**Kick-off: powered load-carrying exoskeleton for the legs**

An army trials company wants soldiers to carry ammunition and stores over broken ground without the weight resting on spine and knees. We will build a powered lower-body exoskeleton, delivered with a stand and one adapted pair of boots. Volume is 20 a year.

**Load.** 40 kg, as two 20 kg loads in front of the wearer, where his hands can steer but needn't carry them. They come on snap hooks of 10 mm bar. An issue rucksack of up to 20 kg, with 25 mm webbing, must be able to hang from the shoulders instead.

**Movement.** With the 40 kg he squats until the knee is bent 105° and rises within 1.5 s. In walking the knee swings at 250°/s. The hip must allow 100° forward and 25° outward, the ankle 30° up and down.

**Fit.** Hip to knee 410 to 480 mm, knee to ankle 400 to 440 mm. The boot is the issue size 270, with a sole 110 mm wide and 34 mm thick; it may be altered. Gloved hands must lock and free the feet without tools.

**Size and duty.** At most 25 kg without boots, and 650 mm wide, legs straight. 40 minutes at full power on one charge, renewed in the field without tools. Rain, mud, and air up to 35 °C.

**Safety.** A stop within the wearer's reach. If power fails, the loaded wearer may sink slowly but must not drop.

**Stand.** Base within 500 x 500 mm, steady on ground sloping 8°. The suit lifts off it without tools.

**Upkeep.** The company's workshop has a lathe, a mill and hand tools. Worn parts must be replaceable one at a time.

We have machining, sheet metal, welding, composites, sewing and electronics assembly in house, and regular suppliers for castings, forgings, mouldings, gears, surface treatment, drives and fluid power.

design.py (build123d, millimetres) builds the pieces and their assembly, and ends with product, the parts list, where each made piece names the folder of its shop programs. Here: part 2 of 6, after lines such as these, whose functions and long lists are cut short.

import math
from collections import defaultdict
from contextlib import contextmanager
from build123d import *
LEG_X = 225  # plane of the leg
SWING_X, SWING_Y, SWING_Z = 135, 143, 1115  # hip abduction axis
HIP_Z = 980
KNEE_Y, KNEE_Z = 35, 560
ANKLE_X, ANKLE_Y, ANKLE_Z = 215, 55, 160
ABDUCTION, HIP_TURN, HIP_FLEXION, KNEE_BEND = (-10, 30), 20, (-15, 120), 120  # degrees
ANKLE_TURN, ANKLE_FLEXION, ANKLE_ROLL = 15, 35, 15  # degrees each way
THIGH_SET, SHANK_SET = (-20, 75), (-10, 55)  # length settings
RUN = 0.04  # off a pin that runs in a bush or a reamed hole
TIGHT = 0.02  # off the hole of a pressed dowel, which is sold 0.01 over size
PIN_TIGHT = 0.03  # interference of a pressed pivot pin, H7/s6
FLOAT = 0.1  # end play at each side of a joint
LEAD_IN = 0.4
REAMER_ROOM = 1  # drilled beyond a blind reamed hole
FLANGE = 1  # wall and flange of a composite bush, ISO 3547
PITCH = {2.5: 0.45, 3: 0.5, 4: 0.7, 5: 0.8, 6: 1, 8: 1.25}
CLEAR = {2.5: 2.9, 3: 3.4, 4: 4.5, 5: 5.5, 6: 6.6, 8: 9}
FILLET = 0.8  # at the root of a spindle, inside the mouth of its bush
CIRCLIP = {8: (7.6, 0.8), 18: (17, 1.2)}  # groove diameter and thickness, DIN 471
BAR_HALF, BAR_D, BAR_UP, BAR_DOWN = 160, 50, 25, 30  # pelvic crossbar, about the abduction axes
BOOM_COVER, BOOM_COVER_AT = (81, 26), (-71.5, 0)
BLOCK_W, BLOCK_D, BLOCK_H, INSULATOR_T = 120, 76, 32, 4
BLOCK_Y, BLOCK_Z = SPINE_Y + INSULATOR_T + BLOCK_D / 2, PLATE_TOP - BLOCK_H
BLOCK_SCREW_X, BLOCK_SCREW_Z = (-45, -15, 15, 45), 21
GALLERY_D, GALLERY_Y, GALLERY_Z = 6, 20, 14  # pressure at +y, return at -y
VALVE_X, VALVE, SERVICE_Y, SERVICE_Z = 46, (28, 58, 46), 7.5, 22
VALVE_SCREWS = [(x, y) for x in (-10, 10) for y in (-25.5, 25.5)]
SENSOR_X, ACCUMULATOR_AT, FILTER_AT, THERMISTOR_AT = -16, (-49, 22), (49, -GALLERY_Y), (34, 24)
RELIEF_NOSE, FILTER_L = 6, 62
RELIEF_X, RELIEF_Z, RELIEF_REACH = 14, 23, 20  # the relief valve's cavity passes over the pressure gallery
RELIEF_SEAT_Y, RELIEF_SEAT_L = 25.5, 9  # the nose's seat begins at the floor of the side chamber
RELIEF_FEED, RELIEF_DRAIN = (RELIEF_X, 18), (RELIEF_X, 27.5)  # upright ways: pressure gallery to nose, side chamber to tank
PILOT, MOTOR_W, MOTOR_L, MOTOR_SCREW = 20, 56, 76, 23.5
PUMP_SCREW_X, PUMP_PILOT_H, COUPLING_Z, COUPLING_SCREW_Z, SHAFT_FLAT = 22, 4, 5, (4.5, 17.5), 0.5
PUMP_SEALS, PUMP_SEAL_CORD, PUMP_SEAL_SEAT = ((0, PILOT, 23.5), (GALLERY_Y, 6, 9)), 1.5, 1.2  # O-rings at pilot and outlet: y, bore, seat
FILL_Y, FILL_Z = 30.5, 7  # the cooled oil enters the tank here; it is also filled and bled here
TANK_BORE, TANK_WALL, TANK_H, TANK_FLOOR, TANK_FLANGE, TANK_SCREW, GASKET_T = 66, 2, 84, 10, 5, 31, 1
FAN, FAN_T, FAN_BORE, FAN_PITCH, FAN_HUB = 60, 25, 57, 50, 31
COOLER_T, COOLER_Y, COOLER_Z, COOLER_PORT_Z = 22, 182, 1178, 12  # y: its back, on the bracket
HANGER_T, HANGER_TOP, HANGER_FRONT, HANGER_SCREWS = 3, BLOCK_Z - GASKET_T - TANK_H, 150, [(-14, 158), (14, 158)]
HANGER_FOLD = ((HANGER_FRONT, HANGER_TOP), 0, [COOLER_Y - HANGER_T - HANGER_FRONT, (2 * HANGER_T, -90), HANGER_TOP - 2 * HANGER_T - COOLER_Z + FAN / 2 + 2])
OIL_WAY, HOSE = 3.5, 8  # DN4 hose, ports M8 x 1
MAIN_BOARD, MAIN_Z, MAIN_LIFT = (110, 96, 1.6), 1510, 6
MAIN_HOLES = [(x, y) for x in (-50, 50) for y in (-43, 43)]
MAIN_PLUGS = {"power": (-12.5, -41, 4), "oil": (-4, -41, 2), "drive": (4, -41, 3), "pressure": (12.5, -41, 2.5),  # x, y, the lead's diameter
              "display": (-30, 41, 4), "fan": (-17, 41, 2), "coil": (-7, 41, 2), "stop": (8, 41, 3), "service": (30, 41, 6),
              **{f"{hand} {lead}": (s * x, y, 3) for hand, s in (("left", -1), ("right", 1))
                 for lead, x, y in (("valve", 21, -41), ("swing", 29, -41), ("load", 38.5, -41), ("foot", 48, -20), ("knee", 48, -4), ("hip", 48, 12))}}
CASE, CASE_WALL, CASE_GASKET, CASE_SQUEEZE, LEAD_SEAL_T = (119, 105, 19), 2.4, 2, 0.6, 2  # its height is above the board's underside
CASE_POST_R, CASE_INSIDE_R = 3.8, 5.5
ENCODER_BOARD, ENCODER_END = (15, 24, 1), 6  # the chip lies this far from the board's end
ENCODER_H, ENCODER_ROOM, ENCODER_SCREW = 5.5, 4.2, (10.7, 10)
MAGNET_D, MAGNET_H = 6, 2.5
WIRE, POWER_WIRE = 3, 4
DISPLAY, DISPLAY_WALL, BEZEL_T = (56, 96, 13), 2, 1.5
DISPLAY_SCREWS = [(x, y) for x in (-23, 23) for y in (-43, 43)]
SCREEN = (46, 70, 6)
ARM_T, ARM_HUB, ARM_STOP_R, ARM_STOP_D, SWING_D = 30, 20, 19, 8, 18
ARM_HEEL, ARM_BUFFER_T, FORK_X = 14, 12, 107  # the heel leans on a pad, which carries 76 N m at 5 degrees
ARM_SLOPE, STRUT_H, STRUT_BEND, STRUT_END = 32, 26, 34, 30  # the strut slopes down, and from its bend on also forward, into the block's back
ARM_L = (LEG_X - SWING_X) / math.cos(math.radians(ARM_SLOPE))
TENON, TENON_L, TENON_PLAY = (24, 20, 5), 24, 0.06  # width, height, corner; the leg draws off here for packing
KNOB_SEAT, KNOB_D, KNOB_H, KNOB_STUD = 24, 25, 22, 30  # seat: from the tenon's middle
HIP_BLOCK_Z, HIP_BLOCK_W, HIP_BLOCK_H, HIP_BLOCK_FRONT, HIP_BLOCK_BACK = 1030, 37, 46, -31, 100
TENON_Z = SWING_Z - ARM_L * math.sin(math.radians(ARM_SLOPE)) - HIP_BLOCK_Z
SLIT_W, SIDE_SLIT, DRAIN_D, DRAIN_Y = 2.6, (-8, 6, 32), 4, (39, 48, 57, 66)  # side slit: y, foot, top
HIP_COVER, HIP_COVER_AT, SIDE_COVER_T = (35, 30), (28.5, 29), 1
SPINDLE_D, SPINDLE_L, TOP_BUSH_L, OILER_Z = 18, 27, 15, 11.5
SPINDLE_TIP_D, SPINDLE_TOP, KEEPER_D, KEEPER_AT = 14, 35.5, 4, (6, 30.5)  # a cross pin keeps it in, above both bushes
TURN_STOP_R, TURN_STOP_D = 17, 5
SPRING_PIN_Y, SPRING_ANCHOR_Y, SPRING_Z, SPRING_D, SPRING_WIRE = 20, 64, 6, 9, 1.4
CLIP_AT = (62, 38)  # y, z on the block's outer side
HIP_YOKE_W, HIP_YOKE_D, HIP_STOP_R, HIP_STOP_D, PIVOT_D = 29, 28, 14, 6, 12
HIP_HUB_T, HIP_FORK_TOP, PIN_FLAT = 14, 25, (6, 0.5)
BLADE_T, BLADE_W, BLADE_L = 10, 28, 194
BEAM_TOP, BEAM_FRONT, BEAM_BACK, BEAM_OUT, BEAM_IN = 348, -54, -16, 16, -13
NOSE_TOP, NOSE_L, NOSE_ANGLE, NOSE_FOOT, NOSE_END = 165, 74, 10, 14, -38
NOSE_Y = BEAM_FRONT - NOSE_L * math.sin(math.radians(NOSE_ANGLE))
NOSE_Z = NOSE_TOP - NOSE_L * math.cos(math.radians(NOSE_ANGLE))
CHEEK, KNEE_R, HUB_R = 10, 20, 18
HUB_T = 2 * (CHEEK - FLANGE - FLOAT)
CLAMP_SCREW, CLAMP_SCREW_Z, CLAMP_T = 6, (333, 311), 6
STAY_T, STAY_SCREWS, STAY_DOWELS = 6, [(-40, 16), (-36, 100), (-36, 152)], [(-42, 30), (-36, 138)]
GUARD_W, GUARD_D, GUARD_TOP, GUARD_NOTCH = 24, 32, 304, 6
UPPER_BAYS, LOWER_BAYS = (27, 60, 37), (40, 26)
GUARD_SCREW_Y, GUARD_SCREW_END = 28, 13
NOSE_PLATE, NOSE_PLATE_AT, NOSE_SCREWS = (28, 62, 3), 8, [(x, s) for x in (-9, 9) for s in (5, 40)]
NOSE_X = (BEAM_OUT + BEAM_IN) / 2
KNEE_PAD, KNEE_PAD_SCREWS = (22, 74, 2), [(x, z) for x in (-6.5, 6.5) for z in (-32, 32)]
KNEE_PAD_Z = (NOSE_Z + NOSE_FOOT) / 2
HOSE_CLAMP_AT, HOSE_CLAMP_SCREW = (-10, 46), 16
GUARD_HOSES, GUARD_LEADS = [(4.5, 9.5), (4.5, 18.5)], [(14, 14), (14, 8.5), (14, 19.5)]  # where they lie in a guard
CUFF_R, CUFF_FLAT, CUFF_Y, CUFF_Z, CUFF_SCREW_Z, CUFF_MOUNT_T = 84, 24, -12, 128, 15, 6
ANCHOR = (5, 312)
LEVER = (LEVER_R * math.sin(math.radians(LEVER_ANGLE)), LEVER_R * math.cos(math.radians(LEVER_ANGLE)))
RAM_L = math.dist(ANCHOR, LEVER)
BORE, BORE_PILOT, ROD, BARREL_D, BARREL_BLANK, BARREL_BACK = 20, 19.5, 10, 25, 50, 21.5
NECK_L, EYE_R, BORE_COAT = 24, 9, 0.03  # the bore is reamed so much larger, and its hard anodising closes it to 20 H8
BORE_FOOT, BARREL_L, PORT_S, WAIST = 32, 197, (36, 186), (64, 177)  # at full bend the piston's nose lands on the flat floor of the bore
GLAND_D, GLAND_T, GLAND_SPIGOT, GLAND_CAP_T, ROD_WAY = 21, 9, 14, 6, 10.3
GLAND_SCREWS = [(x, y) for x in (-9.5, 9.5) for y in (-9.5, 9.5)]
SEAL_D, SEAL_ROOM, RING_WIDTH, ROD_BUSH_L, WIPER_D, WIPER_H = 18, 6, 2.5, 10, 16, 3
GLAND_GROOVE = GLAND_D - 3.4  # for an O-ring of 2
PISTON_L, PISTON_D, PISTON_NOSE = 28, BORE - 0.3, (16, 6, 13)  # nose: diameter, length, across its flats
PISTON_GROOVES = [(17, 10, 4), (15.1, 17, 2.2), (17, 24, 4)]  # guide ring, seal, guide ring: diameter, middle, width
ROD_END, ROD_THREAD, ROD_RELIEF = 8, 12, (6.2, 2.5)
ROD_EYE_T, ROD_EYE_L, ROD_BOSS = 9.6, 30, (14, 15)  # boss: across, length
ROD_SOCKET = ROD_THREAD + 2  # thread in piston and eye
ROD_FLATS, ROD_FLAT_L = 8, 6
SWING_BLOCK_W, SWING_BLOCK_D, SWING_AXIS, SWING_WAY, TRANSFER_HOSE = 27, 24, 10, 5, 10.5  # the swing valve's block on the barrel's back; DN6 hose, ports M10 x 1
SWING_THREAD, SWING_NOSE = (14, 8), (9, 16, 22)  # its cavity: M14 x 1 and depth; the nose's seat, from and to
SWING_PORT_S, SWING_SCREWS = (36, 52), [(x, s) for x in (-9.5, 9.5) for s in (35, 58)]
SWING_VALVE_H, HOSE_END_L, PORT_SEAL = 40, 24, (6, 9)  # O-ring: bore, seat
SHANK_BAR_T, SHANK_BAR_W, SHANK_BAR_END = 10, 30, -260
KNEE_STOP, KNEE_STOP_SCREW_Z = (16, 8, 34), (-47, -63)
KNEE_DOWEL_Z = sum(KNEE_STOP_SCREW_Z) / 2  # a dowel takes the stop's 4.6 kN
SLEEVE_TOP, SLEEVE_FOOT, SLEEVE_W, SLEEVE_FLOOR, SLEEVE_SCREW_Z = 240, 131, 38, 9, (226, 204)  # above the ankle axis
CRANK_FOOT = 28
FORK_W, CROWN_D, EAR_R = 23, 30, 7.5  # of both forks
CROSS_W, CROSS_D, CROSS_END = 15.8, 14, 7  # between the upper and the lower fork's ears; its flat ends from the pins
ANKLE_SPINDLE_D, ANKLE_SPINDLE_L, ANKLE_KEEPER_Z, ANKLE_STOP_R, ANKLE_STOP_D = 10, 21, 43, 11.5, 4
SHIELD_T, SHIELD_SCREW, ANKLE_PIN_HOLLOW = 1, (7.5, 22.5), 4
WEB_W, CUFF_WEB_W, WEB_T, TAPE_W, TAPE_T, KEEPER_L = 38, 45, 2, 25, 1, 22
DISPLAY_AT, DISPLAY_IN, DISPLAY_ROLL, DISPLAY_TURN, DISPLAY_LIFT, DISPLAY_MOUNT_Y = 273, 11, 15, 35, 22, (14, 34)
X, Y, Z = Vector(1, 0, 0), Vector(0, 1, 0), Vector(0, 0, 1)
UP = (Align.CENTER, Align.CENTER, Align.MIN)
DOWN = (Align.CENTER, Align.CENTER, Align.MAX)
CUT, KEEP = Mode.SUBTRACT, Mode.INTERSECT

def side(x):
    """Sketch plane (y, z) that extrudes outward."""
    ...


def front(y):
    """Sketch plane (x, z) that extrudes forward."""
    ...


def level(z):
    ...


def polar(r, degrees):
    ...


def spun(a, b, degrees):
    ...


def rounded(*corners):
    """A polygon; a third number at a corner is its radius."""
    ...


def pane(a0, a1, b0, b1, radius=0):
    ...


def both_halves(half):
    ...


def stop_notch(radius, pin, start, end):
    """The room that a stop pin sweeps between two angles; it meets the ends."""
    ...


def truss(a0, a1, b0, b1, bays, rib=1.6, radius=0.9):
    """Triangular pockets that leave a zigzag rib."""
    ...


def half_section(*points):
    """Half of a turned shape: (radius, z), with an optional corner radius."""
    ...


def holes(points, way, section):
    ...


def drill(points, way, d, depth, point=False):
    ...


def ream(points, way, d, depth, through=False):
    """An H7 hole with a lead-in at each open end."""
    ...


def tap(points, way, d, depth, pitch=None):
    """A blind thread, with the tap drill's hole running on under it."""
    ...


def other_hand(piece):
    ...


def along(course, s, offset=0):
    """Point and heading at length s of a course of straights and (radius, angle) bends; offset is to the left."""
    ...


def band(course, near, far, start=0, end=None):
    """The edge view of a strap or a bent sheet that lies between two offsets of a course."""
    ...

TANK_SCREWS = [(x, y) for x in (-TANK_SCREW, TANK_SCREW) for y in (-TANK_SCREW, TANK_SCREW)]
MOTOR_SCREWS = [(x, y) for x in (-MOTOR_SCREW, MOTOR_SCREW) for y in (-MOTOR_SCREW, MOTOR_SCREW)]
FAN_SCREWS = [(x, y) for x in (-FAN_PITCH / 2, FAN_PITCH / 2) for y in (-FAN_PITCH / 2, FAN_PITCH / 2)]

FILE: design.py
def make_valve_block():
    with BuildPart() as block:
        with BuildSketch():
            RectangleRounded(BLOCK_W, BLOCK_D, 3)
        extrude(amount=BLOCK_H)
        ream([(0, 0, PUMP_SEAL_SEAT)], Z, PILOT, BLOCK_H - PUMP_SEAL_SEAT, through=True)  # centres pump and motor
        for y, _, seat in PUMP_SEALS:
            drill([(0, y, 0)], Z, seat, PUMP_SEAL_SEAT)
        drill([(0, FILL_Y, 0)], Z, OIL_WAY + 1, FILL_Z)
        tap([(0, BLOCK_D / 2, FILL_Z)], -Y, 8, 7.5, 1)  # from the cooler
        drill([(-BLOCK_W / 2, y, GALLERY_Z) for y in (-GALLERY_Y, GALLERY_Y)], X, GALLERY_D, BLOCK_W)
        drill([(0, GALLERY_Y, 0)], Z, OIL_WAY + 1, GALLERY_Z)  # from the pump
        drill([(*ACCUMULATOR_AT, 0), (*FILTER_AT, 0)], Z, OIL_WAY, GALLERY_Z)
        tap([(*ACCUMULATOR_AT, 0), (*FILTER_AT, 0), (*RELIEF_FEED, 0)], Z, 8, 7, 1)
        for s in (-1, 1):  # ports T, B, A and P of a knee's valve
            drill([(s * VALVE_X, y, BLOCK_H) for y in (-GALLERY_Y, GALLERY_Y)], -Z, OIL_WAY, BLOCK_H - GALLERY_Z)
            drill([(s * VALVE_X, y, BLOCK_H) for y in (-SERVICE_Y, SERVICE_Y)], -Z, OIL_WAY, BLOCK_H - SERVICE_Z + OIL_WAY)
            service = [(s * BLOCK_W / 2, y, SERVICE_Z) for y in (-SERVICE_Y, SERVICE_Y)]  # a socket reaches their banjo bolts from the side
            drill(service, X * -s, OIL_WAY, BLOCK_W / 2 - VALVE_X + OIL_WAY)
            tap(service, X * -s, 8, 7.5, 1)
            tap([(s * VALVE_X + x, y, BLOCK_H) for x, y in VALVE_SCREWS], -Z, 3, 7.5)
            tap([(s * BLOCK_W / 2, y, GALLERY_Z) for y in (-GALLERY_Y, GALLERY_Y)], X * -s, 8, 7.5, 1)  # plugged
            tap([(s * PUMP_SCREW_X, 0, 0)], Z, 4, 9.5)
        tap([(SENSOR_X, BLOCK_D / 2, GALLERY_Z)], -Y, 10, 10, 1)  # pressure sensor
        drill([(SENSOR_X, BLOCK_D / 2, GALLERY_Z)], -Y, OIL_WAY, BLOCK_D / 2 - GALLERY_Y)
        tap([(RELIEF_X, BLOCK_D / 2, RELIEF_Z)], -Y, 10, 9, 1)  # relief valve
        drill([(RELIEF_X, BLOCK_D / 2, RELIEF_Z)], -Y, 8.5, BLOCK_D / 2 - RELIEF_SEAT_Y)  # its side chamber
        ream([(RELIEF_X, RELIEF_SEAT_Y, RELIEF_Z)], -Y, RELIEF_NOSE, RELIEF_SEAT_L)  # the relief valve's nose seals here
        drill([(*RELIEF_FEED, 0)], Z, OIL_WAY, RELIEF_Z)  # through the pressure gallery to its nose, plugged below
        drill([(*RELIEF_DRAIN, 0)], Z, OIL_WAY, RELIEF_Z)  # from its side straight into the tank
        tap([(THERMISTOR_AT[0], BLOCK_D / 2, THERMISTOR_AT[1])], -Y, 4, 6.5)
        drill([(0, BLOCK_D / 2, COUPLING_Z + COUPLING_SCREW_Z[1])], -Y, 5, BLOCK_D / 2)  # a key reaches the coupling here
        tap([(x, y, 0) for x, y in TANK_SCREWS], Z, 4, 9.5)
        tap([(x, y, BLOCK_H) for x, y in MOTOR_SCREWS], -Z, 4, 9.5)
        tap([(x, -BLOCK_D / 2, BLOCK_SCREW_Z) for x in BLOCK_SCREW_X], Y, 4, 9)
    return block.part


def make_insulator():
    """Keeps the block's warmth out of the plate at the wearer's back."""
    with BuildPart() as strip:
        with BuildSketch(front(INSULATOR_T)):
            add(pane(-BLOCK_W / 2, BLOCK_W / 2, 0, BLOCK_H, 2))
            with Locations([(x, BLOCK_SCREW_Z) for x in BLOCK_SCREW_X]):
                Circle(CLEAR[4] / 2, mode=CUT)
        extrude(amount=INSULATOR_T)
    return strip.part


def tank_flange():
    with BuildSketch() as flange:
        RectangleRounded(BLOCK_D - 1, BLOCK_D - 1, 7)
        Circle(TANK_BORE / 2, mode=CUT)
        with Locations(TANK_SCREWS):
            Circle(CLEAR[4] / 2, mode=CUT)
    return flange.sketch


def make_tank():
    r = TANK_BORE / 2
    with BuildPart() as tank:
        revolve(half_section((0, -TANK_H), (r + TANK_WALL, -TANK_H), (r + TANK_WALL, 0), (r, 0), (r, TANK_FLOOR - TANK_H), (0, TANK_FLOOR - TANK_H)), Axis.Z)
        extrude(tank_flange(), amount=-TANK_FLANGE)
        drill([(0, 0, -TANK_H)], Z, 8, TANK_FLOOR)  # M8 x 1, for the bladder's charging stud
        tap([(x, y - BLOCK_Y, -TANK_H) for x, y in HANGER_SCREWS], Z, 4, 6.5)
    return tank.part


def make_tank_gasket():
    with BuildPart() as gasket:
        extrude(tank_flange(), amount=GASKET_T)
    return gasket.part


def make_cooler_bracket():
    """Hangs from the tank's floor, between cooler and fan."""
    with BuildPart() as bracket:
        with BuildSketch(side(-FAN / 2 - 2)):
            add(band(HANGER_FOLD, 0, -HANGER_T))
        extrude(amount=FAN + 4)
        with BuildSketch(front(COOLER_Y + HANGER_T)):
            add(pane(-22, 22, COOLER_Z + FAN / 2 + 4, HANGER_TOP - 15, 4))  # the leads pass here
            with Locations((0, COOLER_Z)):
                Circle(FAN_BORE / 2)
                with Locations(FAN_SCREWS):
                    Circle(CLEAR[4] / 2)
        extrude(amount=HANGER_T, mode=CUT)
        drill([(x, y, HANGER_TOP) for x, y in HANGER_SCREWS], -Z, CLEAR[4], HANGER_T)
    return bracket.part


def make_main_board():
    with BuildPart() as board:
        with BuildSketch():
            RectangleRounded(*MAIN_BOARD[:2], 3)
            with Locations(MAIN_HOLES):
                Circle(3.2 / 2, mode=CUT)
        extrude(amount=MAIN_BOARD[2])
    return board.part


def make_board_case():
    """Shuts the main board in against the yoke; its four corner posts hold the board down, and the plugs pass through its slots."""
    w, long, high = CASE
    rim = CASE_GASKET - CASE_SQUEEZE - MAIN_LIFT
    with BuildPart() as case:
        with BuildSketch(level(rim)):
            RectangleRounded(w, long, 6)
        extrude(amount=high - rim)
        with BuildSketch(level(rim)):
            RectangleRounded(w - 2 * CASE_WALL, long - 2 * CASE_WALL, 6 - CASE_WALL)
        extrude(amount=MAIN_BOARD[2] - rim, mode=CUT)
        (wall_x, wall_y), (post_x, post_y) = (size / 2 - CASE_WALL for size in (w, long)), (at - CASE_POST_R for at in max(MAIN_HOLES))
        corner = [(wall_x, post_y, CASE_INSIDE_R), (post_x, post_y, CASE_POST_R), (post_x, wall_y, CASE_INSIDE_R)]
        with BuildSketch(level(rim)):
            add(rounded(*[(sx * x, sy * y, r) for sx, sy in ((1, 1), (-1, 1), (-1, -1), (1, -1)) for x, y, r in corner[::sx * sy]]))
        extrude(amount=high - CASE_WALL - rim, mode=CUT)
        with BuildSketch(level(high)):
            with GridLocations(0, 2 * MAIN_PLUGS["stop"][1], 1, 2):
                RectangleRounded(86, 9, 3)
            with Locations([MAIN_PLUGS[f"{hand} knee"][:2] for hand in ("left", "right")]):
                RectangleRounded(9, 44, 3)
        extrude(amount=-CASE_WALL, mode=CUT)
        drill([(x, y, high) for x, y in MAIN_HOLES], -Z, CLEAR[3], high)
    return case.part


def make_case_gasket():
    """Drawn free; the case's rim squeezes it."""
    w, long, _ = CASE
    with BuildPart() as gasket:
        with BuildSketch():
            RectangleRounded(w + 1, long + 1, 6.5)
            RectangleRounded(w - 7, long - 7, 2.5, mode=CUT)
        extrude(amount=CASE_GASKET)
    return gasket.part


def make_lead_seal():
    """Covers the case's slots and grips each lead, which is threaded through before its plug is crimped on."""
    with BuildPart() as seal:
        with BuildSketch():
            RectangleRounded(CASE[0] - 2, CASE[1] - 2, 5)
            with Locations(MAIN_HOLES):
                Circle(3.5, mode=CUT)
            for x, y, d in MAIN_PLUGS.values():
                with Locations((x, y)):
                    Circle(d / 2, mode=CUT)
        extrude(amount=LEAD_SEAL_T)
    return seal.part


def encoder_outline(margin):
    w, long, _ = ENCODER_BOARD
    return pane(-w / 2 - margin, w / 2 + margin, -ENCODER_END - margin, long - ENCODER_END + margin, 2 + margin)


def make_encoder_board():
    with BuildPart() as board:
        extrude(encoder_outline(0), amount=ENCODER_BOARD[2])
    return board.part


def make_encoder_cover():
    x, y = ENCODER_SCREW
    top = ENCODER_BOARD[1] - ENCODER_END + 2
    with BuildPart() as cover:
        with BuildSketch():
            add(rounded(*both_halves([(9.5, -ENCODER_END - 3, 6), (x + 3.3, y, 6), (10, top, 3)])))
        extrude(amount=ENCODER_H)
        with BuildSketch():
            add(encoder_outline(0.2))
            add(pane(-WIRE / 2 - 0.2, WIRE / 2 + 0.2, 0, top + 1))  # the lead's way out
        extrude(amount=ENCODER_ROOM, mode=CUT)
        drill([(s * x, y, 0) for s in (-1, 1)], Z, CLEAR[2.5], ENCODER_H)
    return cover.part


def make_display_case():
    w, long, high = DISPLAY
    with BuildPart() as case:
        with BuildSketch():
            RectangleRounded(w, long, 4)
        extrude(amount=high)
        with BuildSketch(level(DISPLAY_WALL + 1)):
            RectangleRounded(w - 2 * DISPLAY_WALL, long - 20, 3.5)
            add(pane(-16, 16, DISPLAY_WALL + 1 - long / 2, 0, 3.5))
        extrude(amount=high, mode=CUT)
        tap([(x, y, high) for x, y in DISPLAY_SCREWS], -Z, 2.5, 6)
        drill([(0, -long / 2, high / 2 + 1)], Y, 6.5, 4)
        drill([(0, y, 0) for y in DISPLAY_MOUNT_Y], Z, CLEAR[3], DISPLAY_WALL + 1)
    return case.part


def make_display_bezel():
    with BuildPart() as bezel:
        with BuildSketch():
            RectangleRounded(*DISPLAY[:2], 4)
            RectangleRounded(SCREEN[0] - 4, SCREEN[1] - 8, 1, mode=CUT)
            with Locations(DISPLAY_SCREWS):
                Circle(CLEAR[2.5] / 2, mode=CUT)
        extrude(amount=BEZEL_T)
    return bezel.part


DISPLAY_SEAT = Pos(0, 0, DISPLAY_LIFT) * Rot(0, -DISPLAY_TURN, 0) * Pos(0, -sum(DISPLAY_MOUNT_Y) / 2, 0)  # on its mount


def make_display_mount():
    """A wedge that turns the display toward the wearer's eyes; its thin flange is sewn to the strap."""
    half = 6.5
    rise = half * math.tan(math.radians(DISPLAY_TURN))
    with BuildPart() as mount:
        with BuildSketch():
            RectangleRounded(34, 44, 5)
        extrude(amount=1.8)
        with BuildSketch(front(17)):
            add(rounded((-half, 0), (half, 0), (half, DISPLAY_LIFT + rise), (-half, DISPLAY_LIFT - rise)))
        extrude(amount=34)
        drill([(DISPLAY_SEAT * Pos(0, y)).position for y in DISPLAY_MOUNT_Y], -Plane(DISPLAY_SEAT).z_dir, 2.4, 9)
    return mount.part


# ---------------------------------------------------------------- hip

def make_hip_arm_left():
    """Drawn with the strut along x; it hangs ARM_SLOPE below the level."""
    half, face, near, far = ARM_T / 2, HIP_BLOCK_BACK - SWING_Y, ARM_L - STRUT_END / 2, ARM_L + STRUT_END / 2
    hung = lambda x, z, *radius: (*spun(x, z, ARM_SLOPE), *radius)
    with BuildPart() as arm:
        with BuildSketch(front(half)):  # hub and heel
            add(rounded((*polar(ARM_HUB, 72),), (STRUT_BEND - 10, STRUT_H / 2, 30), (STRUT_BEND - 4, STRUT_H / 2), (STRUT_BEND - 4, 0), (0, 0)))
            add(rounded(hung(-ARM_HEEL - 3, -10), hung(-ARM_HEEL, -15, 6), hung(-ARM_HEEL, 1 - BAR_DOWN, 1), hung(0, 1 - BAR_DOWN, 6),
                        (STRUT_BEND - 3, -STRUT_H / 2, 8), (STRUT_BEND, -STRUT_H / 2), (STRUT_BEND, 0)))
            Circle(ARM_HUB)
            add(stop_notch(ARM_STOP_R, ARM_STOP_D, 180 + ARM_SLOPE - ABDUCTION[1], 180 + ARM_SLOPE - ABDUCTION[0]), mode=CUT)
        extrude(amount=ARM_T)
        with BuildSketch(level(-STRUT_H / 2)):
            add(rounded((0, half), (0, -half), (STRUT_BEND + 4, -half, 20), (near, face), (far, face), (far, face + 14, 12), (STRUT_BEND + 8, half, 20)))
        extrude(amount=STRUT_H)
        with BuildSketch(front(face)):
            with Locations((ARM_L, 0)):
                RectangleRounded(TENON[0] - TENON_PLAY, TENON[1] - TENON_PLAY, TENON[2])
        extrude(amount=TENON_L)
        ream([(0, -half, 0)], Y, SWING_D + 2 * FLANGE, ARM_T, through=True)
        drill([(ARM_L, face - TENON_L / 2, -STRUT_H / 2)], Z, 6, STRUT_H)  # M6
    return arm.part


def make_hip_arm_right():
    return other_hand(make_hip_arm_left())


def make_hip_buffer():
    """Lies on the floor of the crossbar's fork, pressed a little by the heel of the hanging leg."""
    long = SWING_X - ARM_HEEL - FORK_X + 2 * FLOAT
    with BuildPart() as pad:
        with BuildSketch():
            add(rounded((0, -ARM_T / 2, 6.5), (long, -ARM_T / 2), (long, ARM_T / 2), (0, ARM_T / 2, 6.5)))
        extrude(amount=ARM_BUFFER_T)
    return pad.part


def headed_pin(d, grip, hollow=0):
    """A pivot pin with a flat head and a circlip groove; it runs from z = 0 to -grip."""
    r, (groove, clip), seat = (d - RUN) / 2, CIRCLIP[d], -grip - FLOAT
    end = seat - clip - 0.1 - max(1.2, d / 10)
    with BuildPart() as pin:
        revolve(half_section((0, 1.6), (d / 2 + 1.2, 1.6), (d / 2 + 1.5, 1.3), (d / 2 + 1.5, 0), (r, 0), (r, seat), (groove / 2, seat), (groove / 2, seat - clip - 0.1),
                             (r, seat - clip - 0.1), (r, end + LEAD_IN), (r - LEAD_IN, end), (0, end)), Axis.Z)
        if hollow:
            drill([(0, 0, 1.6)], -Z, hollow, hollow, point=True)
    return pin.part


def make_swing_pin():
    return headed_pin(SWING_D, BAR_D)


def make_anchor_pin():
    return headed_pin(8, BEAM_OUT - BEAM_IN + STAY_T)


def make_lever_pin():
    return headed_pin(8, HUB_T)


def make_ankle_pin():
    return headed_pin(8, FORK_W, ANKLE_PIN_HOLLOW)


PIVOT_SEAT = PIVOT_D - RUN - PIN_TIGHT


def magnet_pin(half):
    """Pressed into its link at the middle, running in a bush at each side; the encoder's magnet sits in its end."""
    r, pocket = (PIVOT_D - RUN) / 2, MAGNET_D / 2 + 0.05
    with BuildPart() as pin:
        revolve(half_section((0, -half), (r - LEAD_IN, -half), (r, LEAD_IN - half), (r, half - LEAD_IN), (r - LEAD_IN, half),
                             (pocket, half), (pocket, half - MAGNET_H), (0, half - MAGNET_H)), Axis.Z)
    return pin.part


def make_hip_pin():
    r, (wide, deep) = (PIVOT_D - RUN) / 2, PIN_FLAT
    with BuildPart() as pin:
        add(magnet_pin(HIP_YOKE_W / 2))
        with Locations((r - deep, 0, 0)):  # a set screw on this flat keeps the magnet's place and angle
            Box(2, PIVOT_D, wide, align=(Align.MIN, Align.CENTER, Align.CENTER), mode=CUT)
    return pin.part


def cover_screws(size, at=(0, 0), margin=3):
    return [(at[0] + s * (size[0] / 2 - margin), at[1] + t * (size[1] / 2 - margin)) for s in (-1, 1) for t in (-1, 1)]


def side_cover(size):
    with BuildPart() as cover:
        with BuildSketch():
            RectangleRounded(*size, 3)
            with Locations(cover_screws(size)):
                Circle(CLEAR[2.5] / 2, mode=CUT)
        extrude(amount=SIDE_COVER_T)
    return cover.part


def make_hip_cover():
    return side_cover(HIP_COVER)


def make_boom_cover():
    return side_cover(BOOM_COVER)


def make_knee_pin():
    return magnet_pin(BEAM_OUT)


TENON_PLACE = Pos(0, HIP_BLOCK_BACK, TENON_Z)

def make_hip_block_left():
    half, slit = HIP_BLOCK_W / 2, SLIT_W / 2
    socket = Plane(TENON_PLACE * Rot(0, ARM_SLOPE, 0) * Rot(90, 0, 0))
    with BuildPart() as block:
        with BuildSketch():
            add(pane(-half, half, HIP_BLOCK_FRONT, HIP_BLOCK_BACK, 2))
        extrude(amount=HIP_BLOCK_H)
        with BuildSketch(side(-half)):  # the sloping brow
            add(rounded((HIP_BLOCK_FRONT, 18), (0, HIP_BLOCK_H), (HIP_BLOCK_FRONT, HIP_BLOCK_H)))
        extrude(amount=HIP_BLOCK_W, mode=CUT)
        with BuildSketch(front(HIP_BLOCK_FRONT + 11)):
            add(pane(-slit, slit, 18.5, HIP_BLOCK_H, slit - 0.01))
        extrude(amount=12, mode=CUT)
        with BuildSketch():
            add(pane(-11.5, 11.5, SPRING_PIN_Y - 6.5, SPRING_ANCHOR_Y + 6, 3.2))
        extrude(amount=2 * SPRING_Z, mode=CUT)
        with BuildSketch():
            add(stop_notch(TURN_STOP_R, TURN_STOP_D, 270 - HIP_TURN, 270 + HIP_TURN))
        extrude(amount=4.5, mode=CUT)
        for s in (-1, 1):
            with BuildSketch(side(s * half)):
                add(pane(16, 41, 18, HIP_BLOCK_H - 6, 5.5))
            extrude(amount=-s * 13, mode=CUT)
            with BuildSketch(side(s * half)):
                add(pane(SIDE_SLIT[0] - slit, SIDE_SLIT[0] + slit, *SIDE_SLIT[1:], slit - 0.01))
            extrude(amount=-s * 2, mode=CUT)
            tap([(s * half, y, z) for y, z in cover_screws(HIP_COVER, HIP_COVER_AT)], X * -s, 2.5, 5)
        drill([(-half, y, SPRING_Z) for y in DRAIN_Y], X, DRAIN_D, HIP_BLOCK_W)  # mud is rinsed off the spring through these
        with BuildSketch(socket):  # for the arm's tenon
            RectangleRounded(*TENON)
        extrude(amount=TENON_L + 0.5, mode=CUT)
        with BuildSketch(socket):  # the knob's seat
            add(pane(-half, half, -2 * KNOB_SEAT, -KNOB_SEAT))
        extrude(amount=TENON_L + 0.5, mode=CUT)
        drill([socket.from_local_coords((0, 0, TENON_L / 2))], -socket.y_dir, CLEAR[6], KNOB_SEAT)
        ream([(0, 0, 0)], Z, SPINDLE_D + 2 * FLANGE, SPINDLE_L)
        drill([(0, 0, 0)], Z, SPINDLE_TIP_D + 0.5, SPINDLE_TOP + 0.5)
        drill([(-half, *KEEPER_AT)], X, KEEPER_D - TIGHT, HIP_BLOCK_W)
        tap([(0, HIP_BLOCK_FRONT, OILER_Z)], Y, 3, 7)
        drill([(0, HIP_BLOCK_FRONT, OILER_Z)], Y, 3 - PITCH[3], -HIP_BLOCK_FRONT)  # oil hole between the bushes, shut by a screw
        ream([(0, SPRING_ANCHOR_Y, 2 * SPRING_Z)], Z, 4 - TIGHT, 9)
        tap([(half, *CLIP_AT)], -X, 4, 8)
    return block.part


def make_hip_block_right():
    return other_hand(make_hip_block_left())


def hip_spindle():
    """Half section of the yoke's spindle, from its shoulder up."""
    r, tip, foot = (SPINDLE_D - RUN) / 2, SPINDLE_TIP_D / 2, HIP_BLOCK_Z - HIP_Z
    step, top, neck, groove = foot + SPINDLE_L - 0.5, foot + SPINDLE_TOP, KEEPER_AT[0] - KEEPER_D / 2 - 0.2, foot + KEEPER_AT[1]
    low, high = groove - KEEPER_D / 2 - 0.5, groove + KEEPER_D / 2 + 0.2
    return [(r, foot - FLANGE, FILLET), (r, step - 0.6), (r - 0.6, step), (tip, step), (tip, low), (neck, low), (neck, high), (tip, high), (tip, top - 0.6), (tip - 0.6, top), (0, top)]


def rooted(spindle):
    """A spindle's half section, with enough of its shoulder to carry the fillet."""
    r, seat, _ = spindle[0]
    return half_section((0, seat - 1), (r + 2, seat - 1), (r + 2, seat), *spindle)


def make_hip_yoke():
    seat = HIP_BLOCK_Z - FLANGE - HIP_Z
    with BuildPart() as yoke:
        for w, y0, y1, z0, z1 in ((HIP_BLOCK_W, -22, 25, seat - 10, seat), (33, -16, 16, seat - 21, seat - 10)):
            with BuildSketch(level(z0)):
                add(pane(-w / 2, w / 2, y0, y1, 5))
            extrude(amount=z1 - z0)
        with BuildSketch(side(-HIP_YOKE_W / 2)):
            add(pane(-HIP_YOKE_D / 2, HIP_YOKE_D / 2, 0, seat - 21))
            Circle(HIP_YOKE_D / 2)
        extrude(amount=HIP_YOKE_W)
        with Locations((0, 0, HIP_FORK_TOP)):
            Box(HIP_HUB_T + 2 * (FLANGE + FLOAT), 50, 50, align=DOWN, mode=CUT)
        revolve(rooted(hip_spindle()), Axis.Z)
        ream([(-HIP_YOKE_W / 2, 0, 0)], X, PIVOT_D + 2 * FLANGE, HIP_YOKE_W, through=True)
        ream([(-HIP_YOKE_W / 2, 0, HIP_STOP_R)], X, HIP_STOP_D - TIGHT, HIP_YOKE_W, through=True)
        drill([(-HIP_YOKE_W / 2, s * ENCODER_SCREW[0], ENCODER_SCREW[1]) for s in (-1, 1)], X, 2.5, HIP_YOKE_W)  # M2.5, for either hand
        ream([(0, SPRING_PIN_Y, seat)], -Z, 4 - TIGHT, 7)
        ream([(0, -TURN_STOP_R, seat)], -Z, TURN_STOP_D - TIGHT, 6.5)
    return yoke.part


def make_hip_spring():
    return make_ring(SPRING_D - 2 * SPRING_WIRE, SPRING_D, SPRING_ANCHOR_Y - SPRING_PIN_Y - 4)


def setting_slot(upper, lower, span):
    """Its ends meet the two clamp screws at the ends of the span."""
    half = CLEAR[CLAMP_SCREW] / 2
    return pane(-half, half, lower - span[1] - CLAMP_SCREW / 2, upper - span[0] + CLAMP_SCREW / 2, half - 0.01)


def make_thigh_blade():
    upper, lower = (KNEE_Z + z - HIP_Z for z in CLAMP_SCREW_Z)
    with BuildPart() as blade:
        with BuildSketch(side(-BLADE_T / 2)):
            add(rounded((-BLADE_W / 2, 0), (-BLADE_W / 2, -BLADE_L, 5), (BLADE_W / 2, -BLADE_L, 5), (BLADE_W / 2, 0)))
            add(setting_slot(upper, lower, THIGH_SET), mode=CUT)
        extrude(amount=BLADE_T)
        with BuildSketch(side(-HIP_HUB_T / 2)):
            Circle(BLADE_W / 2)
        extrude(amount=HIP_HUB_T)
        with BuildSketch(side(-HIP_HUB_T / 2)):
            add(stop_notch(HIP_STOP_R, HIP_STOP_D, 90 + HIP_FLEXION[0], 90 + HIP_FLEXION[1]))
        extrude(amount=HIP_HUB_T, mode=CUT)
        ream([(-HIP_HUB_T / 2, 0, 0)], X, PIVOT_SEAT, HIP_HUB_T, through=True)
        drill([(0, 0, 0)], Y, 4, BLADE_W)  # M4
    return blade.part


def make_blade_clamp():
    span = CLAMP_SCREW_Z[0] - CLAMP_SCREW_Z[1]
    with BuildPart() as clamp:
        with BuildSketch(side(-CLAMP_T / 2)):
            RectangleRounded(BLADE_W - 2, span + 20, 5)
            with GridLocations(0, span, 1, 2):
                Circle(CLEAR[CLAMP_SCREW] / 2, mode=CUT)
        extrude(amount=CLAMP_T)
    return clamp.part


# ---------------------------------------------------------------- thigh

NOSE = Pos(0, BEAM_FRONT, NOSE_TOP) * Rot(-NOSE_ANGLE, 0, 0)  # on the beam's sloping face, z up along it
UPPER_GUARD = Pos(BEAM_OUT, BEAM_FRONT, GUARD_TOP)
LOWER_GUARD = NOSE * Pos(BEAM_OUT, 0, -3)


def spot(place, *point):
    return (place * Pos(*point)).position


def guard_length(bays):
    return sum(bays) + GUARD_NOTCH * (len(bays) - 1)


def guard_screws(bays):
    return [(GUARD_SCREW_Y, z) for z in (-GUARD_SCREW_END, GUARD_SCREW_END - guard_length(bays))]


def make_thigh_beam_left():
    ay, az = ANCHOR
    lip, heel = -BLADE_T / 2 + 0.5, -SHANK_BAR_W / 2 - 2
    nose = [(BEAM_FRONT, NOSE_TOP, 20), (NOSE_Y, NOSE_Z, 10), (NOSE_Y, NOSE_FOOT, 6), (-46, -26, 15), (-27, NOSE_END, 5), (heel, NOSE_END)]
    with BuildPart() as beam:
        with BuildSketch(side(lip)):  # the beam
            add(rounded((BEAM_FRONT, BEAM_TOP, 3), *nose, (heel, -20, 10), (-22, 0, 20), (-22, NOSE_TOP + 10, 30), (BEAM_BACK, 200, 30), (BEAM_BACK, BEAM_TOP, 3)))
        extrude(amount=BEAM_OUT - lip)
        with BuildSketch(side(BEAM_IN)):  # its nose is thicker
            add(rounded((BEAM_FRONT, NOSE_TOP + 6), *nose, (heel, -20, 10), (-22, 0, 20), (-22, NOSE_TOP + 6)))
        extrude(amount=lip - BEAM_IN)
        with BuildSketch(side(CHEEK)):  # outer cheeks of the knee and of the cylinder's anchor
            add(rounded((-24, -18), (0, -KNEE_R), (*polar(KNEE_R, 22),), (-10, 82, 40), (-22, 125), (-30, 100)))
            Circle(KNEE_R)
            add(rounded((BEAM_BACK - 1, az - 30), (ay + 11, az - 8, 12), (ay + 11, az + 8, 12), (BEAM_BACK - 1, az + 22)))
        extrude(amount=BEAM_OUT - CHEEK)
        with BuildSketch(side(lip)):  # way of the blade
            add(pane(-KNEE_Y - BLADE_W / 2 - FLOAT, -KNEE_Y + BLADE_W / 2 + FLOAT, HIP_Z - KNEE_Z - BLADE_L + THIGH_SET[0] - 3, BEAM_TOP + 10, 5))
        extrude(amount=BLADE_T / 2 - lip, mode=CUT)
        with BuildSketch(side(BEAM_OUT)):  # pockets under the guard
            for z0, z1 in ((192, 236), (240, 284)):
                add(pane(BEAM_FRONT + 5, BEAM_BACK - 5, z0, z1, 5.5))
        extrude(amount=-8, mode=CUT)
        with BuildSketch(side(BEAM_IN)):  # pockets under the stay
            add(pane(-55, -27, 37, 91, 6.5))
            add(pane(-47, -31, 108, 131, 5.5))
        extrude(amount=17, mode=CUT)
        ream([(CHEEK, 0, 0)], X, PIVOT_D + 2 * FLANGE, BEAM_OUT - CHEEK, through=True)
        ream([(CHEEK, ay, az)], X, 8, BEAM_OUT - CHEEK, through=True)
        drill([(BLADE_T / 2, -KNEE_Y, z) for z in CLAMP_SCREW_Z], X, CLAMP_SCREW, BEAM_OUT)  # M6
        tap([(BEAM_IN, y, z) for y, z in STAY_SCREWS], X, 5, 12)
        ream([(BEAM_IN, y, z) for y, z in STAY_DOWELS], X, 4 - TIGHT, 7)
        drill([(CHEEK, s * ENCODER_SCREW[0], ENCODER_SCREW[1]) for s in (-1, 1)], X, 2.5, BEAM_OUT)  # M2.5
        for guard, bays in ((UPPER_GUARD, UPPER_BAYS), (LOWER_GUARD, LOWER_BAYS)):
            tap([spot(guard, 0, y, z) for y, z in guard_screws(bays)], -X, 3, 7)
        drill([(CHEEK, HOSE_CLAMP_AT[0], HOSE_CLAMP_AT[1] + s * HOSE_CLAMP_SCREW) for s in (-1, 1)], X, 3, BEAM_OUT)  # M3
        tap([spot(NOSE, NOSE_X + x, 0, -NOSE_PLATE_AT - s) for x, s in NOSE_SCREWS], Vector(0, *polar(1, -NOSE_ANGLE)), 3, 6)
        tap([(NOSE_X + x, NOSE_Y, KNEE_PAD_Z + z) for x, z in KNEE_PAD_SCREWS], Y, 3, 7)
    return beam.part


def make_thigh_beam_right():
    return other_hand(make_thigh_beam_left())


def make_thigh_stay_left():
    """Inner cheek of the knee and of the anchor; it takes half of the cylinder's push and carries the cuff."""
    ay, az = ANCHOR
    out = BEAM_IN - STAY_T
    with BuildPart() as stay:
        with BuildSketch(side(out)):
            add(rounded((-50, 8, 10), (-8, -18.3), (KNEE_R, 0), (4, 90, 80), (ay + 10, 190, 120), (ay + 10, az), (ay - 10, az), (ay - 10, 200, 40), (-26, 161, 15), (-46, 161, 7), (-52, 90, 60)))
            Circle(KNEE_R)
            with Locations(ANCHOR):
                Circle(10)
        extrude(amount=STAY_T)
        with BuildSketch(side(BEAM_IN)):
            Circle(12)
            with Locations(ANCHOR):
                Circle(8)
        extrude(amount=-CHEEK - BEAM_IN)
        ream([(out, 0, 0)], X, PIVOT_D + 2 * FLANGE, -CHEEK - out, through=True)
        ream([(out, ay, az)], X, 8, -CHEEK - out, through=True)
        drill([(out, y, z) for y, z in STAY_SCREWS], X, CLEAR[5], STAY_T)
        ream([(out, y, z) for y, z in STAY_DOWELS], X, 4.02, STAY_T, through=True)
        drill([(out, CUFF_Y, CUFF_Z + s * CUFF_SCREW_Z) for s in (-1, 1)], X, 5, STAY_T)  # M5
    return stay.part


def make_thigh_stay_right():
    return other_hand(make_thigh_stay_left())


def hose_guard(bays, width):
    """A channel that lies open side on the beam; the origin is at its top, on the front edge of that side."""
    long = guard_length(bays)
    with BuildPart() as guard:
        with BuildSketch(front(GUARD_D)):
            add(rounded((0, 0), (width, 0, 2), (width, -long, 2), (0, -long)))
        extrude(amount=GUARD_D)
        with BuildSketch(side(0)):
            add(pane(4, GUARD_SCREW_Y - 4, -long, 0))
        extrude(amount=width - 3, mode=CUT)
        top = 0
        for bay in bays:
            with BuildSketch(front(0)):
                add(truss(3.5, width - 3.5, top - bay + 3.5, top - 3.5, max(round(bay / 24), 1)))
            extrude(amount=-0.8, mode=CUT)
            top -= bay + GUARD_NOTCH
            if top > -long:
                with BuildSketch(front(0)):
                    add(pane(3, width + 4, top, top + GUARD_NOTCH, 1.6))
                extrude(amount=-8, mode=CUT)
        drill([(0, y, z) for y, z in guard_screws(bays)], X, CLEAR[3], width)
    return guard.part


def make_upper_guard_left():
    return hose_guard(UPPER_BAYS, GUARD_W)


def make_upper_guard_right():
    return other_hand(make_upper_guard_left())


def make_lower_guard_left():
    return hose_guard(LOWER_BAYS, GUARD_W)


def make_lower_guard_right():
    return other_hand(make_lower_guard_left())


def make_hose_clamp():
    """Stands on z = 0; both hoses pass under it along x."""
    with BuildPart() as clamp:
        with BuildSketch():
            RectangleRounded(12, 2 * HOSE_CLAMP_SCREW + 12, 3)
        extrude(amount=11)
        Box(14, 2 * HOSE + 0.2, HOSE, align=UP, mode=CUT)
        drill([(0, s * HOSE_CLAMP_SCREW, 0) for s in (-1, 1)], Z, CLEAR[3], 11)
    return clamp.part


def make_guard_grommet():
    """Fills the mouth of an upper guard and grips hoses and leads, so that no pull reaches the encoder."""
    with BuildPart() as grommet:
        with BuildSketch():
            add(pane(0, GUARD_W - 3, 4, GUARD_SCREW_Y - 4))
            with Locations(GUARD_HOSES):
                Circle(HOSE / 2, mode=CUT)
            add(pane(0, GUARD_HOSES[0][0], GUARD_HOSES[0][1] - 2, GUARD_HOSES[1][1] + 2), mode=CUT)
            with Locations(GUARD_LEADS):
                Circle(WIRE / 2, mode=CUT)
        extrude(amount=2, both=True)
    return grommet.part


def make_nose_plate():
    w, long, thick = NOSE_PLATE
    with BuildPart() as plate:
        with BuildSketch(front(0)):
            add(rounded((-w / 2, 0, 3), (-w / 2, -long, 4), (w / 2, -long, 4), (w / 2, 0, 3), (4, 0, 2), (4, -43, 3.5), (-4, -43, 3.5), (-4, 0, 2)))
        extrude(amount=thick)
        with BuildSketch(front(-thick)):
            for s in (-1, 1):
                add(truss(s * 9 - 3.4, s * 9 + 3.4, -35, -10, 2, 1.2, 0.8))
                add(rounded((s * 2.2, -52.5, 0.9), (s * 11, -47.5, 0.9), (s * 11, -57.5, 0.9)))
                add(rounded((0, -52.5 + s * 1.2, 0.9), (-9.5, -52.5 + s * 6.6, 0.9), (9.5, -52.5 + s * 6.6, 0.9)))
        extrude(amount=-0.8, mode=CUT)
        drill([(x, 0, -s) for x, s in NOSE_SCREWS], -Y, CLEAR[3], thick)
    return plate.part


def make_knee_pad():
    with BuildPart() as pad:
        with BuildSketch(front(0)):
            RectangleRounded(*KNEE_PAD[:2], 4)
            with Locations(KNEE_PAD_SCREWS):
                Circle(CLEAR[3] / 2, mode=CUT)
        extrude(amount=KNEE_PAD[2])
    return pad.part


CUFF = ((-2 * CUFF_R, 0), -90, [CUFF_FLAT / 2, (CUFF_R, 180), CUFF_FLAT, (CUFF_R, 180), CUFF_FLAT, (CUFF_R, 180)])
CUFF_SEAT = CUFF_FLAT + math.pi * CUFF_R  # length round the cuff to the middle of its mount
CUFF_SHELL_T, CUFF_PAD_T = 2, 5
CUFF_BANDS = {"shell": ((0, -CUFF_SHELL_T), (CUFF_SEAT - 150, CUFF_SEAT + 150), 56),  # its two faces, its ends, its height
              "pad": ((CUFF_PAD_T, 0), (1, 2 * CUFF_SEAT - 1), 66),
              "strap": ((-CUFF_SHELL_T, -CUFF_SHELL_T - WEB_T), (CUFF_SEAT + 112, 3 * CUFF_SEAT - 112), CUFF_WEB_W),
              "keeper": ((-CUFF_SHELL_T - WEB_T, -CUFF_SHELL_T - 2 * WEB_T), (CUFF_SEAT - 160, CUFF_SEAT - 106), 62),
              "sleeve": ((-CUFF_SHELL_T, -CUFF_SHELL_T - WEB_T), (CUFF_SEAT - 47, CUFF_SEAT - 14), 62),
              "hooks": ((-CUFF_SHELL_T, -CUFF_SHELL_T - 0.5), (CUFF_SEAT - 149, CUFF_SEAT - 113), WEB_W)}


def cuff_band(name):
    faces, ends, high = CUFF_BANDS[name]
    with BuildPart() as ring:
        extrude(band(CUFF, *faces, *ends), amount=high / 2, both=True)
    return ring.part


def cuff_place(s):
    at, heading = along(CUFF, s)
    return Plane(at, x_dir=Vector(polar(1, heading)), z_dir=Vector(polar(1, heading - 90)))


def make_cuff_mount():
    with BuildPart() as mount:
        with BuildSketch(side(0)):
            RectangleRounded(CUFF_FLAT - 2, 2 * CUFF_SCREW_Z + 18, 5)
            with GridLocations(0, 2 * CUFF_SCREW_Z, 1, 2):
                Circle(CLEAR[5] / 2, mode=CUT)
        extrude(amount=CUFF_MOUNT_T)
    return mount.part


def make_cuff_shell():
    with BuildPart() as shell:
        add(cuff_band("shell"))
        slots = [(s * (run + row % 2 * 9), 9 * row) for s in (-1, 1) for run in (56, 74, 92) for row in range(-2, 3)]  # a lattice lets it flex
        add([cuff_place(CUFF_SEAT + run) * Pos(-6.5, z - 2, -3) * Solid.make_box(13, 4, 8) for run, z in slots], mode=CUT)
        drill([(0, 0, s * CUFF_SCREW_Z) for s in (-1, 1)], X, CLEAR[5], CUFF_SHELL_T)
    return shell.part


def make_cuff_pad():
    with BuildPart() as pad:
        add(cuff_band("pad"))
        drill([(0, 0, s * CUFF_SCREW_Z) for s in (-1, 1)], -X, 12, CUFF_PAD_T)
    return pad.part


def make_cuff_strap():
    return cuff_band("strap")


def make_cuff_keeper():
    """Lies over the place where the strap meets the shell."""
    return cuff_band("keeper")


def make_cuff_sleeve():
    return cuff_band("sleeve")


def make_hook_tape():
    """On the shell; its hooks are drawn into the pile of the strap's free end."""
    return cuff_band("hooks")


# ---------------------------------------------------------------- knee cylinder, along z from its upper pin

def stroke(bend):
    """How far the cylinder draws in for a bend of the knee."""
    return round(RAM_L - math.dist(ANCHOR, spun(*LEVER, bend)), 1)


PISTON_S = BORE_FOOT + stroke(KNEE_BEND)
ROD_L = RAM_L - ROD_EYE_L - PISTON_S - PISTON_L


def barrel_section():
    return pane(-BARREL_D / 2, BARREL_D / 2, -BARREL_D / 2, BARREL_BACK)


def barrel_blank():
    """Half section of the barrel as turned."""
    r, waist = BARREL_BLANK / 2, BARREL_D / 2 - 0.25
    ramp = round((r - waist) / math.tan(math.radians(40)))
    return [(0, -EYE_R), (r, -EYE_R), (r, WAIST[0]), (waist, WAIST[0] + ramp), (waist, WAIST[1] - ramp), (r, WAIST[1]), (r, BARREL_L), (0, BARREL_L)]


def barrel_mouth():
    """Wider than the bore, so that the piston's ring passes the port untouched."""
    r, foot = (GLAND_D + BORE_COAT) / 2, BARREL_L - GLAND_SPIGOT
    return [(r + 0.4, BARREL_L), (r, BARREL_L - 1.2), (r, foot + 0.5), ((BORE + BORE_COAT) / 2, foot - 1)]


def make_barrel():
    with BuildPart() as barrel:
        with BuildSketch(level(NECK_L)):
            add(barrel_section())
        extrude(amount=BARREL_L - NECK_L)
        revolve(half_section(*barrel_blank()), Axis.Z, mode=KEEP)
        with BuildSketch(side(-HUB_T / 2)):
            add(pane(-EYE_R, EYE_R, 0, NECK_L))
            Circle(EYE_R)
        extrude(amount=HUB_T)
        ream([(-HUB_T / 2, 0, 0)], X, 8 + 2 * FLANGE, HUB_T, through=True)
        drill([(0, 0, BARREL_L)], -Z, BORE_PILOT, BARREL_L - BORE_FOOT)
        holes([(0, 0, 0)], Z, [(0, BARREL_L), *barrel_mouth(), ((BORE + BORE_COAT) / 2, BORE_FOOT + REAMER_ROOM), (0, BORE_FOOT + REAMER_ROOM)])
        tap([(0, BARREL_BACK, PORT_S[1])], -Y, 10, 6.5, 1)
        drill([(0, BARREL_BACK, PORT_S[1])], -Y, 9, 9, point=True)
        drill([(0, BARREL_BACK, s) for s in PORT_S], -Y, SWING_WAY, BARREL_BACK - 2)
        tap([(x, BARREL_BACK, s) for x, s in SWING_SCREWS], -Y, 3, 8)
        tap([(x, y, BARREL_L) for x, y in GLAND_SCREWS], -Z, 3, 11)
    return barrel.part


def make_swing_block():
    """Lies on the barrel's back. The valve's waist is open to the cap end and its nose to the rod end; each has a port for its hose from the pack."""
    (thread_d, thread_l), (nose, seat, floor) = SWING_THREAD, SWING_NOSE
    mouth, long = Vector(0, SWING_AXIS, NECK_L), WAIST[0] - NECK_L
    with BuildPart() as block:
        with BuildSketch(front(SWING_BLOCK_D)):
            add(pane(-SWING_BLOCK_W / 2, SWING_BLOCK_W / 2, NECK_L, WAIST[0], 2))
        extrude(amount=SWING_BLOCK_D)
        holes([mouth], Z, [(0, 0), (thread_d / 2, 0), (thread_d / 2, thread_l), (thread_d / 2 - 0.5, thread_l), (thread_d / 2 - 0.5, seat), (0, seat)])  # M14 x 1
        ream([mouth + Z * seat], Z, nose, floor - seat)
        drill([mouth], Z, SWING_WAY + 1, long)
        tap([mouth + Z * long], -Z, 10, 6.5, 1)
        drill([(0, 0, PORT_S[0])], Y, SWING_WAY, SWING_AXIS)
        drill([(0, 0, PORT_S[0])], Y, PORT_SEAL[1], PUMP_SEAL_SEAT)
        tap([(0, SWING_BLOCK_D, s) for s in SWING_PORT_S], -Y, 8, 6.5, 1)
        drill([(0, SWING_BLOCK_D, SWING_PORT_S[1])], -Y, OIL_WAY, SWING_BLOCK_D - SWING_AXIS)
        drill([(x, 0, s) for x, s in SWING_SCREWS], Y, CLEAR[3], SWING_BLOCK_D)
    return block.part


def gland_spigot():
    r, nose = (GLAND_D - RUN) / 2, BORE / 2 - 1.5  # oil passes round the nose
    return [(nose - LEAD_IN, -GLAND_SPIGOT), (nose, LEAD_IN - GLAND_SPIGOT), (nose, -9), (r, -8), (r, -3 - RING_WIDTH), (GLAND_GROOVE / 2, -3 - RING_WIDTH), (GLAND_GROOVE / 2, -3), (r, -3), (r, 0)]


def make_gland():
    with BuildPart() as gland:
        extrude(barrel_section(), amount=GLAND_T)
        revolve(half_section((0, -GLAND_SPIGOT), *gland_spigot(), (0, 0)), Axis.Z)
        drill([(0, 0, GLAND_T)], -Z, ROD_WAY, GLAND_T + GLAND_SPIGOT)
        ream([(0, 0, -GLAND_SPIGOT)], Z, ROD + 2 * FLANGE, ROD_BUSH_L)
        ream([(0, 0, GLAND_T)], -Z, SEAL_D, SEAL_ROOM)
        drill([(x, y, 0) for x, y in GLAND_SCREWS], Z, CLEAR[3], GLAND_T)
    return gland.part


def make_gland_cap():
    with BuildPart() as cap:
        extrude(barrel_section(), amount=GLAND_CAP_T)
        drill([(0, 0, 0)], Z, ROD + 0.5, GLAND_CAP_T)
        ream([(0, 0, GLAND_CAP_T)], -Z, WIPER_D, WIPER_H)
        drill([(x, y, 0) for x, y in GLAND_SCREWS], Z, CLEAR[3], GLAND_CAP_T)
    return cap.part


def piston_outline():
    """Half section of the piston without its grooves, from the nose up."""
    r, nose, long = PISTON_D / 2, PISTON_NOSE[0] / 2, PISTON_NOSE[1]
    return [(nose - 0.5, 0), (nose, 0.5), (nose, long), (r - 0.5, long), (r, long + 0.5), (r, PISTON_L - 0.5), (r - 0.5, PISTON_L)]


def spanner_flats(across, z0, z1):
    with BuildSketch(level(z0)) as beside:
        add([pane(s * across / 2, s * BORE, -BORE, BORE) for s in (-1, 1)])
    return extrude(beside.sketch, amount=z1 - z0, mode=Mode.PRIVATE)


def make_piston():
    with BuildPart() as piston:
        revolve(half_section((0, 0), *piston_outline(), (0, PISTON_L)), Axis.Z)
        for d, z, wide in PISTON_GROOVES:
            revolve(Plane.XZ * pane(d / 2, BORE, z - wide / 2, z + wide / 2), Axis.Z, mode=CUT)
        add(spanner_flats(PISTON_NOSE[2], 0, PISTON_NOSE[1] - 1), mode=CUT)
        tap([(0, 0, PISTON_L)], -Z, ROD_END, ROD_SOCKET)  # blind: no oil passes along the thread
    return piston.part


def rod_outline():
    r, m, relief, run_out = (ROD - RUN) / 2, ROD_END / 2, ROD_RELIEF[0] / 2, ROD_RELIEF[1]
    end = [(r, 0.8), (r - 0.3, 0), (relief, 0), (relief, -run_out), (m, -run_out), (m, 0.9 - ROD_THREAD), (relief, -ROD_THREAD), (0, -ROD_THREAD)]  # M8
    return [*end, *[(a, ROD_L - z) for a, z in reversed(end)]]


def make_piston_rod():
    with BuildPart() as rod:
        revolve(half_section(*rod_outline()), Axis.Z)
        add(spanner_flats(ROD_FLATS, ROD_L - 1 - ROD_FLAT_L, ROD_L - 1), mode=CUT)  # they stay outside the wiper
    return rod.part


def make_rod_eye():
    across, long = ROD_BOSS
    with BuildPart() as eye:
        with BuildSketch(side(-ROD_EYE_T / 2)):
            add(rounded((-EYE_R, 0), (-across / 2, long - ROD_EYE_L), (across / 2, long - ROD_EYE_L), (EYE_R, 0)))
            Circle(EYE_R)
        extrude(amount=ROD_EYE_T)
        with Locations((0, 0, -ROD_EYE_L)):
            Box(across, across, long, align=UP)
        ream([(-ROD_EYE_T / 2, 0, 0)], X, 8 + 2 * FLANGE, ROD_EYE_T, through=True)
        tap([(0, 0, -ROD_EYE_L)], Z, ROD_END, ROD_SOCKET)
    return eye.part


# ---------------------------------------------------------------- shank

def make_shank_bar():
    """Knee hub, cylinder lever and bar in one; the origin is on the knee axis."""
    half, w = HUB_T / 2, SHANK_BAR_W / 2
    upper, lower = (ANKLE_Z + z - KNEE_Z for z in SLEEVE_SCREW_Z)
    ly, lz = LEVER
    with BuildPart() as bar:
        with BuildSketch(side(-half)):
            add(rounded((-w, 0), (-w, -80), (w, -80), (ly + 4, lz - 9), (ly + 3.4, lz + 9.3), (w, -40, 10), (w, 0)))
            Circle(HUB_R)
            with Locations(LEVER):
                Circle(10)
        extrude(amount=2 * half)
        with BuildSketch(side(-SHANK_BAR_T / 2)):
            add(rounded((-w, -80), (-w, SHANK_BAR_END, 4), (w, SHANK_BAR_END, 4), (w, -80)))
            add(setting_slot(upper, lower, SHANK_SET), mode=CUT)
        extrude(amount=SHANK_BAR_T)
        with Locations((0, ly - EYE_R - 3, lz)):  # fork for the rod's eye
            Box(ROD_EYE_T + 2 * (FLANGE + FLOAT), 40, 80, align=(Align.CENTER, Align.MIN, Align.CENTER), mode=CUT)
        ream([(-half, 0, 0)], X, PIVOT_SEAT, 2 * half, through=True)
        ream([(-half, ly, lz)], X, 8, 2 * half, through=True)
        tap([(0, -w, z) for z in KNEE_STOP_SCREW_Z], Y, 6, 14)
        ream([(0, -w, KNEE_DOWEL_Z)], Y, 5 - TIGHT, 9.5)
    return bar.part


def make_knee_stop():
    """Meets the beam's nose when the knee is straight; the origin is at its top, on the bar."""
    w, deep, long = KNEE_STOP
    with BuildPart() as stop:
        with BuildSketch(front(0)):
            add(rounded((-w / 2, 0, 4), (-w / 2, -long, 7.5), (w / 2, -long, 7.5), (w / 2, 0, 4)))
        extrude(amount=deep)
        drill([(0, 0, z - NOSE_END) for z in KNEE_STOP_SCREW_Z], -Y, CLEAR[6], deep)
        ream([(0, 0, KNEE_DOWEL_Z - NOSE_END)], -Y, 5.02, deep, through=True)
    return stop.part


def make_shank_left():
    """Sleeve and crank in one; the origin is on the ankle's flexion axis."""
    x, y = LEG_X - ANKLE_X, KNEE_Y - ANKLE_Y
    floor, lip = x - SHANK_BAR_T / 2, x + SHANK_BAR_T / 2 - 0.5
    with BuildPart() as shank:
        with BuildSketch(front(40)):
            add(rounded((floor - SLEEVE_FLOOR, SLEEVE_TOP, 2), (floor - SLEEVE_FLOOR, SLEEVE_FOOT - 2, 8), (-16, 102, 10), (-16, 56, 10), (-9, 40, 10), (-9, CRANK_FOOT), (9, CRANK_FOOT), (9, 52, 8), (-3, 66, 10), (-3, 98, 10), (lip, SLEEVE_FOOT - 6, 8), (lip, SLEEVE_TOP)))
        extrude(amount=100)
        with BuildSketch(side(-20)):
            add(rounded((y - SLEEVE_W / 2, SLEEVE_TOP, 3), (y - SLEEVE_W / 2, SLEEVE_FOOT - 6, 20), (-15, 72, 30), (-15, CRANK_FOOT), (15, CRANK_FOOT), (15, 86, 30), (y + SLEEVE_W / 2, SLEEVE_FOOT, 30), (y + SLEEVE_W / 2, SLEEVE_TOP, 3)))
        extrude(amount=40, mode=KEEP)
        with BuildSketch(side(floor)):  # way of the bar
            add(pane(y - SHANK_BAR_W / 2 - FLOAT, y + SHANK_BAR_W / 2 + FLOAT, KNEE_Z + SHANK_BAR_END - ANKLE_Z + SHANK_SET[0] - 1, SLEEVE_TOP + 10, 4.5))
        extrude(amount=20, mode=CUT)
        drill([(floor, y, z) for z in SLEEVE_SCREW_Z], -X, CLAMP_SCREW, SLEEVE_FLOOR)  # M6
        ream([(0, 0, CRANK_FOOT)], Z, ANKLE_SPINDLE_D + 2 * FLANGE, 12)
        drill([(0, 0, CRANK_FOOT)], Z, ANKLE_SPINDLE_D + 0.2, ANKLE_SPINDLE_L + 0.5)
        drill([(-20, ANKLE_SPINDLE_D / 2 + 0.2, ANKLE_KEEPER_Z)], X, 3 - TIGHT, 40)  # this pin keeps the spindle in
        with BuildSketch(level(CRANK_FOOT)):
            add([stop_notch(ANKLE_STOP_R, ANKLE_STOP_D, middle - ANKLE_TURN, middle + ANKLE_TURN) for middle in (90, 270)])
        extrude(amount=4, mode=CUT)
    return shank.part


def make_shank_right():
    return other_hand(make_shank_left())


def make_shank_clamp():
    with BuildPart() as clamp:
        with BuildSketch(side(-CLAMP_T / 2)):
            add(pane(-SLEEVE_W / 2, SLEEVE_W / 2, SLEEVE_FOOT - SLEEVE_TOP, 0, 3))
            with Locations([(0, z - SLEEVE_TOP) for z in SLEEVE_SCREW_Z]):
                Circle(CLEAR[CLAMP_SCREW] / 2, mode=CUT)
        extrude(amount=CLAMP_T)
    return clamp.part


# ---------------------------------------------------------------- ankle and foot

def lug_end(half, floor, swing):
    """Both corners of the cross's bevel that lands flat on a fork's floor at that angle; the pin is at the origin, the floor above it."""
    c, s = polar(1, swing)
    return (half, (floor - half * s) / c), ((floor - CROSS_END * c) / s, CROSS_END)
